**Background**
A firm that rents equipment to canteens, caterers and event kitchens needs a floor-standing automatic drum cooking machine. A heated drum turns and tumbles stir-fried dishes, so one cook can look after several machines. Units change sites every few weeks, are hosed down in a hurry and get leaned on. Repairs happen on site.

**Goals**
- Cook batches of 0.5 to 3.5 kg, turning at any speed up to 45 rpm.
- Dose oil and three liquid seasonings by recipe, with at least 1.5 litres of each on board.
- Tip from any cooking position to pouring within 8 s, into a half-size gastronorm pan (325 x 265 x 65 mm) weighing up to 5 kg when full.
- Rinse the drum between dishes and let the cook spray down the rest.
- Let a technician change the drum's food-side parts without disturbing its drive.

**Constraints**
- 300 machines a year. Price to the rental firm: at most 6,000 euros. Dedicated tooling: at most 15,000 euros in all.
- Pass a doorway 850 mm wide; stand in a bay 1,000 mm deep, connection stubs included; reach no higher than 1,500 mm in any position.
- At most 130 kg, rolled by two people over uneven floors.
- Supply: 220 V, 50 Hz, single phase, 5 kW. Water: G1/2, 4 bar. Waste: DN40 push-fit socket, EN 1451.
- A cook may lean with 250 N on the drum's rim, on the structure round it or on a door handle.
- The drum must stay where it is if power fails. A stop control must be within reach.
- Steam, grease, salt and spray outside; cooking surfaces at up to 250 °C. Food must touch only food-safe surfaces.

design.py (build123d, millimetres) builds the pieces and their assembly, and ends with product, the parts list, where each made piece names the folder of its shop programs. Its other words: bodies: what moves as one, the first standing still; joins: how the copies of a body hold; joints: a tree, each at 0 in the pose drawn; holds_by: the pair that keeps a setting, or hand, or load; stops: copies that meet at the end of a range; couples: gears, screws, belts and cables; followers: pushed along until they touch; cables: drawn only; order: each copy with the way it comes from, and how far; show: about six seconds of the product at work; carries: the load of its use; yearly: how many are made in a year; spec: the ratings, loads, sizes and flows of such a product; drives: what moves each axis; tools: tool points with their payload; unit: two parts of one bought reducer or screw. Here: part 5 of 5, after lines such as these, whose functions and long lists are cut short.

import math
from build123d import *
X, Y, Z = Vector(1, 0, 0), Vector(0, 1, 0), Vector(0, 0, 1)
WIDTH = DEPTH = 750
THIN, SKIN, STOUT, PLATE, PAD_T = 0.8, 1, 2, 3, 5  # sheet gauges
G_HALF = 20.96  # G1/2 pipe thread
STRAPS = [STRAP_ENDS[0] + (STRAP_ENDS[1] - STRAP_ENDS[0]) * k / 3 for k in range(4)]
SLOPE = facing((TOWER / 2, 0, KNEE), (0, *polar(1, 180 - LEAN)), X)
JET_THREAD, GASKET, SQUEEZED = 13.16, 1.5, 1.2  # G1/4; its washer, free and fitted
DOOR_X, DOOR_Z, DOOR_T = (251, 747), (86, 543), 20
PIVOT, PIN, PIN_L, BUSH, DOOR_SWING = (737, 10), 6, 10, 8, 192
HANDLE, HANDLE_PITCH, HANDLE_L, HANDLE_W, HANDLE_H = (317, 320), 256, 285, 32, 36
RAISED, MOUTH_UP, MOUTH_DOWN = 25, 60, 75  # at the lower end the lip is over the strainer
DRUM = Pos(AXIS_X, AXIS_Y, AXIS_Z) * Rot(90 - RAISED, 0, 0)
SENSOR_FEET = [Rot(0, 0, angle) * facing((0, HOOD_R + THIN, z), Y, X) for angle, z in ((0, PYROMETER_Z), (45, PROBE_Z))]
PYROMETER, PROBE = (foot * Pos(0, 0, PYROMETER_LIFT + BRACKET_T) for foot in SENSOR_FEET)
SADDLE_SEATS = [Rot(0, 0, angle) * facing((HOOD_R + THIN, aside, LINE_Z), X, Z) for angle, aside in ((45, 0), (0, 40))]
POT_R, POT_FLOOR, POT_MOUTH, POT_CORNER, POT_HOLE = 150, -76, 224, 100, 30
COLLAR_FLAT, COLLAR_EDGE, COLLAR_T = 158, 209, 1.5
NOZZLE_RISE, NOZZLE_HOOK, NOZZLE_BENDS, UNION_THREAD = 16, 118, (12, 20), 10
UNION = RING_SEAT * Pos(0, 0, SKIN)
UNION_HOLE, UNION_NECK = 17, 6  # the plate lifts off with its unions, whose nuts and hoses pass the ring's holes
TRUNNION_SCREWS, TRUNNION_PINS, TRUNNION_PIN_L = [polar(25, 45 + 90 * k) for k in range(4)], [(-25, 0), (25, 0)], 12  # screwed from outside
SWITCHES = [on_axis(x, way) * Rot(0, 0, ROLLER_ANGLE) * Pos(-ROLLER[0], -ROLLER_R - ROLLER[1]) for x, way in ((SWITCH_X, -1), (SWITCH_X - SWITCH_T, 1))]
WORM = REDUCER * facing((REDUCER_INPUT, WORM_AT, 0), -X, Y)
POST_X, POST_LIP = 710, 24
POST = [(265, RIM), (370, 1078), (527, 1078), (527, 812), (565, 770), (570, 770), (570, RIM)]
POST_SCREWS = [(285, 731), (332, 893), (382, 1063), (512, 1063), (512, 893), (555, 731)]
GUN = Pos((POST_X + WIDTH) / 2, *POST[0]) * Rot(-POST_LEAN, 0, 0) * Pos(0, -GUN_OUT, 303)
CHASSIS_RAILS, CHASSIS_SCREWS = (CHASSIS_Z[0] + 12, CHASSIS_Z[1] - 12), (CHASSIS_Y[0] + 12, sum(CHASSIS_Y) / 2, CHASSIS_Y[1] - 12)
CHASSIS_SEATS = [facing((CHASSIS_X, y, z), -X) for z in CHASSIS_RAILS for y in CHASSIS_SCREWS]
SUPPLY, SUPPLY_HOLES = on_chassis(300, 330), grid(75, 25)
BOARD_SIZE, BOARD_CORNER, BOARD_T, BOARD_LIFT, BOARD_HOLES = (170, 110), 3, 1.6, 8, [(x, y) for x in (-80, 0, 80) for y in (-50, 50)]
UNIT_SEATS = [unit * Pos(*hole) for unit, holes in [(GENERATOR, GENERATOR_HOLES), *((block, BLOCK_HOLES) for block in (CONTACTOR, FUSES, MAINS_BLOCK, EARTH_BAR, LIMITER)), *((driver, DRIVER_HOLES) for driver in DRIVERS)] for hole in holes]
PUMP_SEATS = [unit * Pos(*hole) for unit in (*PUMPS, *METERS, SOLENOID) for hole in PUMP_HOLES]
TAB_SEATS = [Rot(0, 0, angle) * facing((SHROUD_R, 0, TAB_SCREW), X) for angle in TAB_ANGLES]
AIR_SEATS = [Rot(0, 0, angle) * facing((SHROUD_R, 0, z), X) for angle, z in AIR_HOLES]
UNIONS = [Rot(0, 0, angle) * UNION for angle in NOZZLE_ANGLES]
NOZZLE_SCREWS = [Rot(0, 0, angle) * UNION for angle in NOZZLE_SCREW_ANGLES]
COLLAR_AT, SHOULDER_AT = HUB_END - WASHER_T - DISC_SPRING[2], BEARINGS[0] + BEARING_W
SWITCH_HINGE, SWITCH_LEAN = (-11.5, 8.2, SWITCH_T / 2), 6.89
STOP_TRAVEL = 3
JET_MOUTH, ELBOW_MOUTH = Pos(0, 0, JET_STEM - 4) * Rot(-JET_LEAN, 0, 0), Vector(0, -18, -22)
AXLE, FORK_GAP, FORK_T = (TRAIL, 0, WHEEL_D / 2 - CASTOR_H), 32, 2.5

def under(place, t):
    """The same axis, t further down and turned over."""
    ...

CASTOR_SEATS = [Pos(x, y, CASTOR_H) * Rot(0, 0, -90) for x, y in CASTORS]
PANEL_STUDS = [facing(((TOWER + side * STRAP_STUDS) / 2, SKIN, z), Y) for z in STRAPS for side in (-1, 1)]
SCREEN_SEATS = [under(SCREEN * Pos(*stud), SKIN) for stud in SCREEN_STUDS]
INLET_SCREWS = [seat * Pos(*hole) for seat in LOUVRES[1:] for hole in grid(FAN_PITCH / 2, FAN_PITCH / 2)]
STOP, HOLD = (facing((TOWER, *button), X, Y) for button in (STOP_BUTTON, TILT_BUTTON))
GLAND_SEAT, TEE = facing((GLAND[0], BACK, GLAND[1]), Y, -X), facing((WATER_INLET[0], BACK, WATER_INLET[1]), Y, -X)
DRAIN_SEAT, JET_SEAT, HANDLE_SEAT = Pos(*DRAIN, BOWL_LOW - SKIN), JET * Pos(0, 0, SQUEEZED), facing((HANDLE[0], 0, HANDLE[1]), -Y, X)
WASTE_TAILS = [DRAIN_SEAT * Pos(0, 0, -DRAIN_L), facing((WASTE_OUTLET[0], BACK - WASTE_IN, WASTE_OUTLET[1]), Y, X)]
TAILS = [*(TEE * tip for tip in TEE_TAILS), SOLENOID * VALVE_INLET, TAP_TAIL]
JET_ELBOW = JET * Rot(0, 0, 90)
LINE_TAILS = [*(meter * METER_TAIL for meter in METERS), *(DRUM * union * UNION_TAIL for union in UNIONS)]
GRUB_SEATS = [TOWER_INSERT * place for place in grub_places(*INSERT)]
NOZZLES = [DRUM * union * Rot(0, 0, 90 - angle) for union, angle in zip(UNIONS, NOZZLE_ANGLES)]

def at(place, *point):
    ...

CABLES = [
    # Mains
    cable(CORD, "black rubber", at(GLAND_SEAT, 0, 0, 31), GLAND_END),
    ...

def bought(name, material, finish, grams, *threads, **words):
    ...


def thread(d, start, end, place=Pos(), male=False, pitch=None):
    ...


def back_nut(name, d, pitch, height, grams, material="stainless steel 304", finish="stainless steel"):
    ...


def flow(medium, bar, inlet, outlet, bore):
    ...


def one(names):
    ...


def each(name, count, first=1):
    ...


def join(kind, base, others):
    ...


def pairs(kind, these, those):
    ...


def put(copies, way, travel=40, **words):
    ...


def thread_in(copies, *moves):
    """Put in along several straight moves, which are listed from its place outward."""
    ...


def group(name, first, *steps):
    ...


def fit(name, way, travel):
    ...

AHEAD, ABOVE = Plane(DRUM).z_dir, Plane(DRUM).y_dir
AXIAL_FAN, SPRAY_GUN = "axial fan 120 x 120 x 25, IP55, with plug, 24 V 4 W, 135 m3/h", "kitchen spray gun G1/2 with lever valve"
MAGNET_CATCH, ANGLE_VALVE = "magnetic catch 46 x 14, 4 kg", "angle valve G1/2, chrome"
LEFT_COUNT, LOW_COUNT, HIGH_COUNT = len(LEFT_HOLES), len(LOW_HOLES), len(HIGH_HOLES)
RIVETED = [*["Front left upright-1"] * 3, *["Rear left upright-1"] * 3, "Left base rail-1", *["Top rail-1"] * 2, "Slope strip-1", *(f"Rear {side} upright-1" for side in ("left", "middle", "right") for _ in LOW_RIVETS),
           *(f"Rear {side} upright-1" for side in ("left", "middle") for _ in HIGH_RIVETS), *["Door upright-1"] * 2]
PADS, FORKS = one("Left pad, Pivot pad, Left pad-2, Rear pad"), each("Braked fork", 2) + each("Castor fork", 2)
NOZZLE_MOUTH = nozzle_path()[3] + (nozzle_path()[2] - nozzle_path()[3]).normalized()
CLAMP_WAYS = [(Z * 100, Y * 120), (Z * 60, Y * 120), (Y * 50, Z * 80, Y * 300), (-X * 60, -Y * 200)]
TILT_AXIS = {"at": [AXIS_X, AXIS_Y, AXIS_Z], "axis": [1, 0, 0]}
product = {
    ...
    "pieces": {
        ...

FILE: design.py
        "Earth bar": bought("earth bar, 5 ways, to 6 mm2", "brass CW617N", "brass", 90),
        "Motor driver": bought("brushless motor driver 24 V 8 A, 15 A peak, with enable input", "aluminium 6063-T6", "black paint", 270),
        "Power supply": bought("enclosed power supply 220 V to 24 V 14.6 A, 350 W", "aluminium 5052-H32", "aluminium", 760, *(thread(4, 0, 4.5, Pos(*hole)) for hole in SUPPLY_HOLES)),

        "Dosing pump": bought("diaphragm dosing pump 24 V 6 W, PPS head, FKM seals, push-in ports, with a bypass that opens at 3 bar", "PPS-GF40", "black plastic", 230),
        "Flow meter": bought("oval-gear flow meter with check valve, push-in inlet 6 and barbed outlet for hose 4, 5 V pulse output", "PPS-GF40", "white plastic", 55),
        "Wash valve": bought("solenoid valve for water, 24 V 5 W, normally shut, hose tail 8 to push-in 8", "PA6-GF30", "white plastic", 110),
        "Union": bought("bulkhead union M10 x 1, 6 mm compression to a barbed tail for hose 4", "stainless steel 316", "polished stainless steel", 13, thread(UNION_THREAD, 0, -UNION_NECK, male=True, pitch=1)),
        "Union nut": back_nut("bulkhead nut M10 x 1", UNION_THREAD, 1, 4, 2),
        "Drain": bought("weld-in sink waste with a tail of 40", "stainless steel 304", "stainless steel", 190),
        "Waste pipe": bought("weld-in hose spigot 40 x 1.5, 90 long, stainless", "stainless steel 304", "stainless steel", 130),
        "Waste clamp": bought("worm-drive hose clamp 32 to 50, stainless", "stainless steel 304", "stainless steel", 22),
        "Wash jet": bought("flat-fan wash nozzle on a stem, G1/4, fan of 25 degrees, angled 8", "stainless steel 304", "stainless steel", 62, thread(JET_THREAD, 0, -16, male=True, pitch=1.337)),
        "Jet elbow": bought("push-in elbow, G1/4 inside to tube 8", "brass CW617N", "nickel", 28, thread(JET_THREAD, -7.5, -16, pitch=1.337)),
        "Jet washer": bought("flat washer G1/4, 13.3 x 19 x 1.5, EPDM", "rubber EPDM", "black rubber", 0.3),
        "Hose clamp": bought("ear clamp for a hose of 14, stainless", "stainless steel 304", "stainless steel", 3),
        "Line clamp": bought("ear clamp for a hose of 7, stainless", "stainless steel 304", "stainless steel", 1),
        "Wash jet nut": back_nut("back nut G1/4", JET_THREAD, 1.337, 5, 6),
        "Water tee": bought("bulkhead tee G1/2 with double check valve and two barbed tails", "stainless steel 304", "stainless steel", 210, thread(G_HALF, -SKIN, 20, male=True, pitch=1.814)),
        "Water tee nut": back_nut("back nut G1/2", G_HALF, 1.814, 6, 11),
        "Angle valve": bought(ANGLE_VALVE, "brass CW617N", "chrome", 190, thread(G_HALF, 0, -16, male=True, pitch=1.814)),
        "Valve knob": bought(ANGLE_VALVE, "ABS", "chrome", 14),
        "Tap socket": bought("weld-on socket G1/2 to tube 8, stainless", "stainless steel 304", "stainless steel", 55, thread(G_HALF, 0, 19, pitch=1.814)),
        "Tap tail": bought("weld-on barbed tail for hose 8, stainless", "stainless steel 304", "stainless steel", 9),
        "Spray gun": bought(SPRAY_GUN, "PA6-GF30", "#182a78 plastic", 140),
        "Gun fittings": bought(SPRAY_GUN, "brass CW617N", "chrome", 190),
        "Gun lever": bought(SPRAY_GUN, "PA6-GF30", "#2272b8 plastic", 9),
    },
    "bodies": {
        "frame": [],
        "drum": [*one("Left trunnion, Right trunnion, Tilt key, Angle magnet, Cradle, Left coil rail, Right coil rail, Coil former, Coil winding, Coil ferrites, Mica sheet, Terminal lid, Infrared sensor, Pot probe"),
                 *one("Shroud, Front ring, Coil box, Fan plate, Fan frame, Fan rotor, Motor cover, Spindle housing, Spindle seal, Motor flange, Spin motor, Earth stud-2, Earth lug-2, Earth nut-2"),
                 *one("Tower bearing ring, Tower seal, Window grommet, Worm wheel, Cam, Cam screw, Grommet-2, Clip stud-2, Cable clip-2, Clip nut-2, Heat hood, Heat screen, Heat mat, Drum gasket, Vent cowl, Nozzle plate"),
                 *(copy for name in ("Tower bearing grub", "Line saddle", "Nozzle plate screw", "Nozzle plate nut", "Cradle rib", "Coil box side", "Spindle bearing outer") for copy in each(name, 2)),
                 *(copy for name in ("Slot cover", "Sensor bracket", "Sensor nut", "Coil terminal", "Coil lug", "Coil nut", "Terminal lid screw") for copy in each(name, 2)), *each("Line clamp", 4, 5),
                 *(copy for name in ("Trunnion pin", "Coil screw", "Tab nut", "Shroud screw", "Box nut", "Fan plate screw", "Fan screw", "Fan nut") for copy in each(name, 4)),
                 *(copy for name in ("Union", "Union nut", "Nozzle", "Housing screw", "Flange screw", "Spin motor screw") for copy in each(name, 4)),
                 *each("Trunnion screw", 8), *each("Trunnion nut", 8), *each("Cowl standoff", 3), *each("Cowl screw", 3), *each("Cradle nut", 6), *each("Motor cover screw", 6)],
        "pot": [*one("Spindle, Bearing spacer, Spindle circlip, Spin motor shaft, Spin motor key, Disc spring, Heat washer, Pot key, Pot, Pot hub, Pot cone, Pot collar, Pot cap, Cap O-ring, Stirring blade"),
                *each("Spindle bearing inner", 2)],
        "worm": one("Worm, Tilt motor shaft, Tilt motor key"),
        "door": [*one("Door, Door strike, Handle"), *each("Door lug", 2), *each("Door bush", 2), *each("Handle screw", 2)],
        "stop button": one("Stop button"),
        "tilt button": one("Tilt button"),
        **{f"switch lever {k}": [f"End switch lever-{k}"] for k in (1, 2)},
        **{f"fork {k}": [fork] for k, fork in enumerate(FORKS, 1)},
        **{f"wheel {k}": [f"Wheel centre-{k}", f"Tyre-{k}"] for k in range(1, 5)},
    },
    "joins": [
        # Frame: TIG
        *join("weld", "Left base rail", "Tower cross rail, Tower cross rail-2, Front left upright, Rear left upright, Left pad, Left pad-2, Floor"),
        *join("weld", "Middle base rail", "Tower cross rail, Tower cross rail-2, Cabinet cross rail, Cabinet cross rail-2, Front middle upright, Rear middle upright"),
        *join("weld", "Right base rail", "Cabinet cross rail, Cabinet cross rail-2, Post upright, Pivot pad, Rear pad, Floor"),
        *join("weld", "Tower cross rail", "Left pad"),
        *join("weld", "Tower cross rail-2", "Left pad-2"),
        *join("weld", "Cabinet cross rail", "Door upright, Pivot pad, Floor"),
        *join("weld", "Cabinet cross rail-2", "Rear right upright, Rear pad, Floor, Sill"),
        *join("weld", "Rear left upright", "Tower cross rail-3, Tower cross rail-4, Top rail, Sill"),
        *join("weld", "Rear middle upright", "Tower cross rail-3, Tower cross rail-4, Lower drive rail, Upper drive rail, Tower wall, Chassis rail, Chassis rail-2"),
        *join("weld", "Front middle upright", "Lower drive rail, Tower wall, Tower front, Chassis rail, Chassis rail-2"),
        *join("weld", "Front left upright", "Tower front"),
        *(weld for upright in ("Front left upright", "Front middle upright") for weld in join("weld", upright, each("Panel strap", len(STRAPS)))),
        *join("weld", "Lower drive rail", "Clip stud"),
        *join("weld", "Slope strip", "Front left upright, Top rail, Tower front"),
        *join("weld", "Drive plate", "Lower drive rail, Upper drive rail"),
        *join("weld", "Post rail", "Post upright, Rear right upright"),
        *join("weld", "Door upright", "Door rail, Side panel"),
        *pairs("weld", PADS, each("Castor nut", 4)),
        *join("weld", "Drive plate", each("Bearing weld nut", 4) + each("Bracket weld nut", 4)),
        *join("press", "Drive plate", each("Bearing pin", 2)),
        *pairs("crimp", RIVETED, each("Rivet nut", len(RIVETED))),
        # Skin and basin: TIG seams, ground flush; studs by capacitor discharge. The tower's panel is bedded in silicone on its uprights and end straps
        *join("weld", "Tower wall", "Tower front, Door rail, Deck, Tower seal ring"),
        *join("weld", "Sill", "Earth stud, Waste pipe"),
        *join("weld", "Tower front", ["Top rail-1", *each("Screen stud", 4)]),
        *join("weld", "Tower panel", each("Panel stud", len(PANEL_STUDS))),
        *join("weld", "Side panel", "Right base rail, Rear right upright"),
        *join("weld", "Deck", "Bowl, Bowl side, Bowl side-2, Rear right upright, Post upright"),
        *join("weld", "Bowl", "Bowl side, Bowl side-2, Drain"),
        *pairs("weld", each("Bowl side", 2), each("Ledge", 2)),
        *join("weld", "Floor", "Can rack, Pump bracket"),
        *join("press", "Pump bracket", each("Pump nut", len(PUMP_SEATS))),
        *join("glue", "Tower front", "Fascia"),
        *pairs("glue", one("Left cover, Touchscreen, Lower rear cover, Upper rear cover, Motor cover"), one("Cover gasket, Screen gasket, Lower rear gasket, Upper rear gasket, Drum gasket")),
        *join("weld", "Tap socket", "Deck, Tap pipe"),
        *join("weld", "Tap pipe", "Tap tail"),
        *pairs("clamp", one("Drain, Waste pipe"), each("Waste clamp", 2)),
        *pairs("clamp", one("Water tee, Water tee, Wash valve, Tap tail"), each("Hose clamp", len(TAILS))),
        *pairs("clamp", each("Flow meter", 4) + each("Union", 4), each("Line clamp", len(LINE_TAILS))),
        *[[loose, ledge, "rests"] for loose in one("Receiving table, Strainer") for ledge in each("Ledge", 2)],
        *[[can, "Floor-1", "rests"] for can in each("Seasoning can", 4)],
        *pairs("rests", each("Can lid", 4), each("Seasoning can", 4)),
        *pairs("snap", one("Tower wall, Shroud"), each("Grommet", 2)),
        # Door
        *join("weld", "Door", "Door strike, Door lug, Door lug-2"),
        *pairs("press", each("Door lug", 2), each("Door bush", 2)),
        *pairs("press", one("Pivot pad, Hinge plate"), each("Door pin", 2)),
        # Post; a bead of silicone seals its foot and its cover
        *join("weld", "Post", "Post heel, Post foot, Post seal ring, Gun holder"),
        *join("press", "Post", each("Post nut", len(POST_SCREWS))),
        *join("snap", "Post foot", each("Line bush", 2)),
        *join("rests", "Gun fittings", "Gun holder"),
        *pairs("press", one("Post seal ring, Post seal ring, Left trunnion, Spindle housing"), one("Post bush, Post seal, Tower seal, Spindle seal")),
        # Drum; silicone seals each trunnion's flange in its slot cover, and beds the nozzle plate
        *join("weld", "Cradle", "Cradle rib, Cradle rib-2, Left coil rail, Right coil rail, Earth stud-2, Clip stud-2, Slot cover, Slot cover-2"),
        *join("press", "Cradle", each("Cradle nut", 6) + each("Tab nut", 4) + each("Trunnion nut", 8)),
        *join("weld", "Heat hood", "Left coil rail, Right coil rail, Heat screen, Sensor bracket, Sensor bracket-2, Line saddle, Line saddle-2"),
        *pairs("weld", each("Sensor bracket", 2), each("Sensor nut", 2)),
        *join("glue", "Heat hood", "Heat mat"),  # with silicone for 300 C
        *join("press", "Motor cover", each("Cowl standoff", 3)),
        *join("glue", "Coil former", "Coil winding, Mica sheet"),  # bonded by the coil's maker
        *join("glue", "Coil winding", "Coil ferrites"),
        *join("weld", "Shroud", "Front ring, Coil box side, Coil box side-2"),
        *join("weld", "Front ring", each("Nozzle plate nut", 2)),
        *join("weld", "Coil box", each("Coil box side", 2)),
        *join("press", "Coil box", each("Box nut", 4)),
        *pairs("press", [shaft for shaft in one("Left trunnion, Right trunnion") for _ in TRUNNION_PINS], each("Trunnion pin", 4)),
        *join("glue", "Left trunnion", "Angle magnet, Window grommet"),
        *pairs("crimp", each("Union", 4), each("Nozzle", 4)),  # a nut and a ferrule, which can be undone
        *join("press", "Spindle", each("Spindle bearing inner", 2)),
        *join("snap", "Spindle", "Spindle circlip"),
        *join("weld", "Pot", "Pot hub, Pot cone, Pot collar, Stirring blade"),
        *join("weld", "Pot hub", "Pot cone"),
        # Chassis
        *pairs("press", [rail for rail in each("Chassis rail", 2) for _ in CHASSIS_SCREWS], each("Rail nut", len(CHASSIS_SEATS))),
        *join("press", "Chassis", each("Chassis nut", len(UNIT_SEATS)) + each("Board standoff", len(BOARD_HOLES))),
    ],
    "joints": [
        {"name": "tilt", "type": "hinge", "on": "frame", "moves": "drum", **TILT_AXIS, "range": [RAISED - MOUTH_UP, RAISED + MOUTH_DOWN]},
        {"name": "spin", "type": "hinge", "on": "drum", "moves": "pot", "at": list(at(DRUM, 0, 0, SHOULDER_AT)), "axis": list(AHEAD)},
        {"name": "worm", "type": "hinge", "on": "frame", "moves": "worm", "at": list(WORM.position), "axis": [0, 1, 0]},
        {"name": "door", "type": "hinge", "on": "frame", "moves": "door", "at": [*PIVOT, DOOR_Z[0]], "axis": [0, 0, 1], "range": [0, DOOR_SWING], "holds_by": one("Catch magnet, Door strike")},
        *[{"name": name, "type": "slide", "on": "frame", "moves": name, "at": list(seat.position), "axis": [-1, 0, 0], "range": [0, STOP_TRAVEL]} for name, seat in (("stop button", STOP), ("tilt button", HOLD))],
        *[{"name": f"end switch {k}", "type": "hinge", "on": "frame", "moves": f"switch lever {k}", "at": list(at(place, SWITCH_HINGE)), "axis": list(-Plane(place).z_dir), "range": [0, 6.8]} for k, place in enumerate(SWITCHES, 1)],
        *[{"name": f"swivel {k}", "type": "hinge", "on": "frame", "moves": f"fork {k}", "at": list(seat.position), "axis": [0, 0, 1]} for k, seat in enumerate(CASTOR_SEATS, 1)],
        *[{"name": f"wheel {k}", "type": "hinge", "on": f"fork {k}", "moves": f"wheel {k}", "at": list(at(seat, AXLE)), "axis": [1, 0, 0]} for k, seat in enumerate(CASTOR_SEATS, 1)],
    ],
    "stops": [{"joint": "door", "at": 0, "between": one("Door strike, Catch magnet")}, {"joint": "door", "at": DOOR_SWING, "between": one("Door, Side panel")}],
    "couples": [{"follows": "worm", "drive": "tilt", "ratio": 80, "between": one("Worm, Worm wheel"), "unit": True}],
    "followers": [{"joint": f"end switch {k}", "between": [f"End switch lever-{k}", "Cam-1"], "toward": -1} for k in (1, 2)],
    "drives": [
        {"joint": "tilt", "by": one("Tilt motor, Tilt motor shaft"), "rated": 50, "peak": 65, "speed": 18},  # the motor gives 0.19 N m x 12.5 x 0.9 x 80 x 0.35 = 60; the driver holds the peak to what the reducer bears
        {"joint": "spin", "by": one("Spin motor, Spin motor shaft"), "rated": 10, "peak": 15, "speed": 300},  # the motor gives 0.38 N m x 60 x 0.7 = 16; these are the gearhead's limits
    ],
    "tools": [{"on": "Pot-1", "at": list(at(DRUM, 0, -POT_R / 2, 40)), "payload_kg": 3.5}],
    # Rails. 220 V, 23 A: cord, terminals, 32 A fuse in the live core and a link in the neutral, contactor poles 2 and 3, generator; a 4 A fuse feeds the power supply.
    #   24 V, 14.6 A from the power supply: controller (2 A, with its own 5 V converter), screen, infrared sensor, temperature limiter, both fans and the contactor's coil.
    #   24 V switched, through contactor poles 1 and 4: both motor drivers (tilt 4 A, spin 7 A at peak), and the controller's outputs for pumps and valve (1.3 A).
    #   0 V: a black core from each driver and from the controller back to the power supply.
    #   Earth: from the cord to the earth bar, and from there to the stud on the sill, the stud on the cradle, the generator and the power supply.
    # Stop: the latching button, the coil's cut-out and the temperature limiter's contact lie in series with the contactor's coil, so each cuts heat, motors, pumps and valve; screen and controller stay live.
    # Tilt motor: driver 1, cable of 7. Spin motor: driver 2, cable of 7 through the left trunnion. Both cables carry phases and Hall signals. The worm holds the tilt; there is no brake.
    # The sprung tilt button closes driver 1's enable input, so the drum tilts only while it is held; driver 2's is bridged.
    # The cord is wired to a wall isolator with a 30 mA earth-leakage breaker. The cord and the water hose from the wall are left off behind the sill
    # The controller holds the pot's wall to 250 C by the infrared sensor and the generator to 4.5 kW from the mains, heats only while the pot turns, and opens the wash valve only with the mouth right down.
    #   The sensor's current has a live zero: a broken core or a lost supply reads under 4 mA, and the controller stops heating.
    #   Whatever sensor and controller do, the limiter drops the contactor when its own probe reads 290 C; an empty pot, rising 5 K a second, then stays under 340 C.
    # Controller sockets, a sheathed lead of 4 or 5 each: both drivers, generator (RS-485), screen (which drives the speaker), angle sensor, two end switches, stop button, limiter, contactor, rear fan,
    #   and through the left trunnion coil fan, infrared sensor and the coil's thermistor and cut-out; through the grommet four pumps, four meters and the wash valve.
    # The pot's probe has a lead of 3 through the left trunnion, straight to the limiter.
    "cables": CABLES,
    "order": [
        # Frame
        {"put": one("Middle base rail")},
        put(each("Tower cross rail", 2), -X), put("Left base rail", -X), put(each("Cabinet cross rail", 2), X), put("Right base rail", X),
        *(step for k, pad in enumerate(PADS, 1) for step in (group(f"pad {k}", pad, put([f"Castor nut-{k}"], Z)), fit(f"pad {k}", -Z, 40))),
        put("Front left upright, Front middle upright, Rear left upright, Rear middle upright, Rear right upright, Post upright, Door upright", Z),
        put("Floor", Z, 1200),
        put("Tower cross rail-3", Z), put("Tower cross rail-4", Y), put("Top rail", Z), put("Slope strip", -X), put("Lower drive rail, Upper drive rail", X), put("Post rail", Z), put(each("Panel strap", len(STRAPS)), -Y), put("Clip stud", -X),
        group("drive plate", "Drive plate", put(each("Bracket weld nut", 4), X), put(each("Bearing weld nut", 4), X), put(each("Bearing pin", 2), -X)), fit("drive plate", X, 60),
        put("Can rack", Z, 700), group("pump bracket", "Pump bracket", put(each("Pump nut", 16), Y), put(each("Pump nut", 2, 17), -Y)), fit("pump bracket", Z, 700),
        group("sill", "Sill", put("Earth stud", -Y)), fit("sill", Y, 40), put("Waste pipe", Y, 50),
        *(step for k in (1, 2) for step in (group(f"chassis rail {k}", f"Chassis rail-{k}", put(each("Rail nut", 3, 3 * k - 2), X)), fit(f"chassis rail {k}", X, 40))),
        # Skin and basin
        group("tower wall", "Tower wall", put("Tower seal ring", X)), thread_in(["@tower wall"], X * 15, Z * 1200),
        put("Door rail", -Y),
        group("tower front", "Tower front", put(each("Screen stud", 4), SCREEN_SEATS[0])), fit("tower front", (0, -1, 1), 200),
        group("basin", "Bowl",
              group("left side", "Bowl side", put("Ledge", X)), fit("left side", -X, 40), group("right side", "Bowl side-2", put("Ledge-2", -X)), fit("right side", X, 40),
              group("deck", "Deck", group("tap pipe", "Tap pipe", put("Tap socket", -Y), put("Tap tail", -Z)), fit("tap pipe", Y, 40)), fit("deck", Z, 240)),
        thread_in(["@basin"], Z * 180, X * 600), put("Drain", -Z), put("Side panel", X),
        put(each("Rivet nut", LEFT_COUNT), -X), put(each("Rivet nut", LOW_COUNT + HIGH_COUNT, LEFT_COUNT + 1), Y), put(each("Rivet nut", 2, len(RIVETED) - 1), -Y),
        *(put([f"Castor head-{k}", fork, f"Wheel centre-{k}", f"Tyre-{k}"], -Z) for k, fork in enumerate(FORKS, 1)),
        group("tower panel", "Tower panel", put(each("Panel stud", len(PANEL_STUDS)), Y)), fit("tower panel", -Y, 40), thread_in(each("Panel nut", len(PANEL_STUDS)), Y * 40, -X * 250),
        # Water
        put("Angle valve, Valve knob", -Y), thread_in("Water tee", -Y * 30, Z * 100, Y * 120), put("Water tee nut", Y),
        thread_in("Waste clamp", -Z * 60, Y * 300), thread_in("Waste clamp-2", -Y * 40, Z * 100, Y * 150),
        put("Jet washer", Z), put("Wash jet", Z), put("Wash jet nut", -Z), put("Jet elbow", -Z),
        put("Strainer, Receiving table", Z, 140), put("Cable gland", Y), put("Gland nut", -Y), put("Grommet", X),
        put(each("Dosing pump", 4) + each("Flow meter", 4), -Y, 60), put(each("Pump screw", 16), -Y), put(each("Line clamp", 4), Z, 20),
        thread_in("Wash valve", Y * 30, Z * 80, Y * 300), put(each("Pump screw", 2, 17), Y),
        *(thread_in([f"Hose clamp-{k}"], Plane(tail).z_dir * -12, *out) for k, (tail, out) in enumerate(zip(TAILS, CLAMP_WAYS), 1)),
        # Drum, on a bench, without its shroud and covers
        group("drum", "Cradle",
              put(each("Cradle nut", 6), AHEAD), *(put([f"Tab nut-{k}"], under(DRUM * seat, 0)) for k, seat in enumerate(TAB_SEATS, 1)),
              put(each("Trunnion nut", 4), X), put(each("Trunnion nut", 4, 5), -X), put("Slot cover", -X), put("Slot cover-2", X), put("Left coil rail, Right coil rail", AHEAD),
              put("Cradle rib, Cradle rib-2, Earth stud-2", AHEAD, 190), put("Earth lug-2", AHEAD), put("Earth nut-2", AHEAD), put("Clip stud-2", X), put("Cable clip-2", X), put("Clip nut-2", X),
              group("hood", "Heat hood", put("Heat screen", -AHEAD), put("Heat mat", ABOVE, 290), *(put([f"Line saddle-{k}"], DRUM * seat) for k, seat in enumerate(SADDLE_SEATS, 1)),
                    *(step for k, foot in enumerate(SENSOR_FEET, 1) for step in (group(f"bracket {k}", f"Sensor bracket-{k}", put([f"Sensor nut-{k}"], under(DRUM * foot, 0))), fit(f"bracket {k}", DRUM * foot, 40)))),
              fit("hood", AHEAD, 270), put("Infrared sensor", ABOVE), put("Pot probe", DRUM * PROBE),
              group("cartridge", "Spindle housing",
                    group("spindle", "Spindle", put("Spindle bearing inner, Spindle bearing outer", -AHEAD, 90), put("Bearing spacer", -AHEAD, 70), put("Spindle bearing inner-2, Spindle bearing outer-2", -AHEAD), put("Spindle circlip", -AHEAD)),
                    fit("spindle", -AHEAD, 120), put("Spindle seal", AHEAD), put("Motor flange", -AHEAD), put(each("Flange screw", 4), -AHEAD), put("Disc spring", AHEAD), put("Heat washer", AHEAD), put("Pot key", X)),
              fit("cartridge", -AHEAD, 80), put(each("Housing screw", 4), AHEAD, 60),
              group("spin motor", "Spin motor, Spin motor shaft", put("Spin motor key", X)), fit("spin motor", -AHEAD, 40), put(each("Spin motor screw", 4), -AHEAD, 80),
              put("Coil former, Coil winding, Coil ferrites, Mica sheet, Coil terminal, Coil terminal-2", AHEAD, 300), put(each("Coil screw", 4), -ABOVE),
              group("left trunnion", "Left trunnion", put(each("Trunnion pin", 2), X), put("Angle magnet", -X)), fit("left trunnion", -X, 40), put(each("Trunnion screw", 4), -X), put("Tower seal", -X, 240),
              group("right trunnion", "Right trunnion", put(each("Trunnion pin", 2, 3), -X)), fit("right trunnion", X, 40), put(each("Trunnion screw", 4, 5), X)),
        # The drum goes into the tower's bearing, and the post over its other trunnion
        put("Tower bearing housing, Tower bearing ring", -X, 240), put(each("Bearing bolt", 4), -X),
        fit("drum", X, 540),
        group("post", "Post", put(each("Post nut", len(POST_SCREWS)), -X, 20), put("Post foot", -Z), thread_in("Post heel", -Y * 70, X * 60), put("Post seal ring", -X), put("Gun holder", -Y),
              put("Post bush", -X), put("Post seal", -X)),
        fit("post", X, 60), thread_in(each("Post bolt", 4), -Z * 260, -X * 60, -Y * 600),
        *(thread_in([f"Tower bearing grub-{k}"], Plane(seat).z_dir * 6.5, -X * 200) for k, seat in enumerate(GRUB_SEATS, 1)),
        thread_in(each("Line bush", 2), Z * 42, X * 60),
        # Drum, tower and post still stand open. Each lead goes from its part through the slack clip on the cheek and down the trunnion's bore, and is hooked out of the window;
        # its plug is fitted in the tower, and the clip is then tightened. The dosing hoses go from the hood through the right trunnion and down the post
        put("Window grommet", -ABOVE, 20), put(each("Coil lug", 2), -ABOVE), put(each("Coil nut", 2), -ABOVE), put("Terminal lid", -ABOVE), put(each("Terminal lid screw", 2), -ABOVE),
        put("Post cover", X), put(each("Post cover screw", 6), X),
        # Tilt drive
        put("Tilt key", -ABOVE, 20),
        group("reducer", "Reducer bracket", put("Reducer case, Worm wheel, Worm", -X), put(each("Reducer screw", 4), X)), fit("reducer", -X, 240), put(each("Bracket bolt", 4), -X),
        group("tilt motor", "Tilt motor, Tilt motor shaft", put("Tilt motor key", Z)), fit("tilt motor", Y, 40), put(each("Tilt motor screw", 4), Y, 65),
        group("switch plate", "Switch plate", put("End switch, End switch lever", -X), put("End switch-2, End switch lever-2", -X), put(each("Switch screw", 4), -X)),
        fit("switch plate", -X, 60), put(each("Stop screw", 3), -X), put("Cam", -X, 50), put("Cam screw", ABOVE, 12),
        group("angle sensor", "Sensor bridge", put("Angle sensor", X), put(each("Sensor screw", 2), X)), fit("angle sensor", -X, 50), put(each("Bridge screw", 2), -X),
        # Electrics
        group("screen", "Touchscreen", put("Screen gasket", SLOPE)), fit("screen", SCREEN_SEATS[0], 60), put(each("Screen nut", 4), SCREEN_SEATS[0], 50), put("Fascia", SLOPE),
        put("Stop switch, Stop button, Tilt switch, Tilt button", X), put(each("Stop switch nut", 2), -X), put("Earth lug", -Y), put("Earth nut", -Y), put("Cable clip", -X), put("Clip nut", -X),
        group("chassis", "Chassis", put(each("Chassis nut", len(UNIT_SEATS)) + each("Board standoff", len(BOARD_HOLES)), X),
              put("Power supply", -X), put(each("Supply screw", 4), X), put("Induction generator, Contactor, Fuse block, Mains terminals, Earth bar, Temperature limiter, Motor driver, Motor driver-2, Controller board", -X),
              put(each("Unit screw", len(UNIT_SEATS)) + each("Board screw", len(BOARD_HOLES)), -X)),
        fit("chassis", -X, 240), put(each("Chassis screw", 6), -X),
        # The shroud slides over the wired drum, past the trunnions. For service it comes off the same way, after nozzle plate, pot and fan plate, and bares coil, sensors and hoses
        group("shroud", "Shroud", group("front ring", "Front ring", *(put([f"Nozzle plate nut-{k}"], under(DRUM * seat, 0), 15) for k, seat in enumerate(NOZZLE_SCREWS, 1))), fit("front ring", AHEAD, 40),
              put("Grommet-2", DRUM * AIR_SEATS[0]), group("coil box", "Coil box", put(each("Box nut", 4), ABOVE, 120), put(each("Coil box side", 2), ABOVE, 120)), fit("coil box", -ABOVE, 120)),
        fit("shroud", AHEAD, 350), *(put([f"Shroud screw-{k}"], DRUM * seat) for k, seat in enumerate(TAB_SEATS, 1)),
        group("motor cover", "Motor cover", put(each("Cowl standoff", 3), AHEAD), put("Vent cowl", -AHEAD, 70), put(each("Cowl screw", 3), -AHEAD), put("Drum gasket", AHEAD)),
        thread_in(["@motor cover"], AHEAD * -175, ABOVE * 450), put(each("Motor cover screw", 6), -AHEAD),
        group("coil fan", "Fan plate", put("Fan frame, Fan rotor", ABOVE), put(each("Fan screw", 4), -ABOVE), put(each("Fan nut", 4), ABOVE)), fit("coil fan", -ABOVE, 40), put(each("Fan plate screw", 4), -ABOVE),
        # The hoses are drawn out through the front ring, clamped to their unions and pushed back
        group("nozzle plate", "Nozzle plate", *(step for k, union in enumerate(UNIONS, 1) for step in (
            put([f"Union-{k}"], DRUM * union), put([f"Union nut-{k}"], under(DRUM * union, 0)), put([f"Line clamp-{k + 4}"], under(DRUM * union, 0))))),
        fit("nozzle plate", DRUM * Rot(0, 0, 90) * UNION, 40), *(put([f"Nozzle plate screw-{k}"], DRUM * seat) for k, seat in enumerate(NOZZLE_SCREWS, 1)),
        # Pot and nozzles
        group("pot", "Pot", put("Pot hub", -AHEAD), put("Pot cone", -AHEAD), put("Pot collar", AHEAD), put("Stirring blade", AHEAD, 310)),
        fit("pot", AHEAD, 330), put("Cap O-ring", AHEAD, 310), put("Pot cap", AHEAD, 330),
        *(put([f"Nozzle-{k}"], DRUM * union, 11) for k, union in enumerate(UNIONS, 1)),
        # Covers, door and loose pieces
        group("upper cover", "Upper rear cover", put("Fan frame-2, Fan rotor-2", -Y), put("Louvre frame", Y), put(each("Rear fan screw", 4), Y), put(each("Fan nut", 4, 5), -Y), put("Louvre", Y),
              put("Speaker", -Y), put(each("Speaker screw", 4), Y), put(each("Speaker nut", 4), -Y), put("Upper rear gasket", -Y)),
        group("lower cover", "Lower rear cover", put(each("Louvre frame", 2, 2), Y), put(each("Louvre screw", len(INLET_SCREWS)), Y), put(each("Louvre nut", len(INLET_SCREWS)), -Y),
              put(each("Filter mat", 2), Y), put(each("Louvre", 2, 2), Y), put("Lower rear gasket", -Y)),
        fit("upper cover", Y, 40), fit("lower cover", Y, 40), put(each("Cover screw", LOW_COUNT + HIGH_COUNT, LEFT_COUNT + 1), Y),
        group("left cover", "Left cover", put("Cover gasket", X)), fit("left cover", -X, 40), put(each("Cover screw", LEFT_COUNT), -X),
        put(each("Seasoning can", 4), Z, 70), put(each("Can lid", 4), Z, 20), put("Catch housing, Catch magnet", -Z), put(each("Catch screw", 2), -Z),
        group("door", "Door", put("Door strike, Door lug, Door lug-2", Y), put("Door bush", -Z), put("Door bush-2", Z), put("Handle", -Y), put(each("Handle screw", 2), Y),
              group("hinge", "Hinge plate", put("Door pin-2", Z)), fit("hinge", Z, 20)),
        fit("door", -Y, 60), put("Door pin", -Z), put(each("Hinge screw", 2), -Y),
        put("Spray gun, Gun fittings, Gun lever", GUN, 45),
    ],
    "show": [
        {"move": {"tilt": -10, "spin": 180}, "seconds": 1},
        {"move": {"spin": 720}, "seconds": 1.5, "steady": True},
        {"move": {"tilt": RAISED + 45, "spin": 810}, "seconds": 1.2},
        {"move": {"tilt": RAISED + MOUTH_DOWN, "spin": 900}, "seconds": 0.8},
        {"move": {"spin": 1260}, "seconds": 1, "steady": True},
        {"move": {"tilt": 0, "spin": 1440}, "seconds": 1.5},
    ],
    "carries": [{"on": ["Pot-1"], "newtons": 35}, {"on": ["Receiving table-1"], "newtons": 50}],
    "spec": {"size": [WIDTH, None, None],
             "volts": 220, "watts": 5000, "mates": [["Water tee-1", "G1/2"]], "hot": {"Pot-1": 250},
             "flows": [flow("water", 4, at(TEE, 0, 0, 19), at(TAILS[0], 0, 0, 1), 5), flow("water", 4, at(JET_ELBOW, ELBOW_MOUTH + Y), at(JET_SEAT * JET_MOUTH, 0, 0, 8), 3),
                       flow("water", 0, at(DRAIN_SEAT, 0, 0, -8), at(WASTE_TAILS[0], 0, 0, 2), 12),  # between the bars of its grate
                       flow("cooking oil", 2, at(LINE_TAILS[4], 0, 0, 1), at(NOZZLES[0], NOZZLE_MOUTH), 3)],
             "loads": [{"on": "Pot collar-1", "newtons": 250, "way": [0, 0, -1], "at": list(at(DRUM, 0, -COLLAR_FLAT, POT_MOUTH))},  # a cook who leans on the lip, the post or the door
                       {"on": "Post-1", "newtons": 250, "way": [0, 1, 0], "at": [POST_X + 20, *POST[1]]},
                       {"on": "Handle-1", "newtons": 250, "way": [0, 0, -1], "at": list(at(HANDLE_SEAT, 0, 0, HANDLE_H))}],
             "grams": 100000},
}
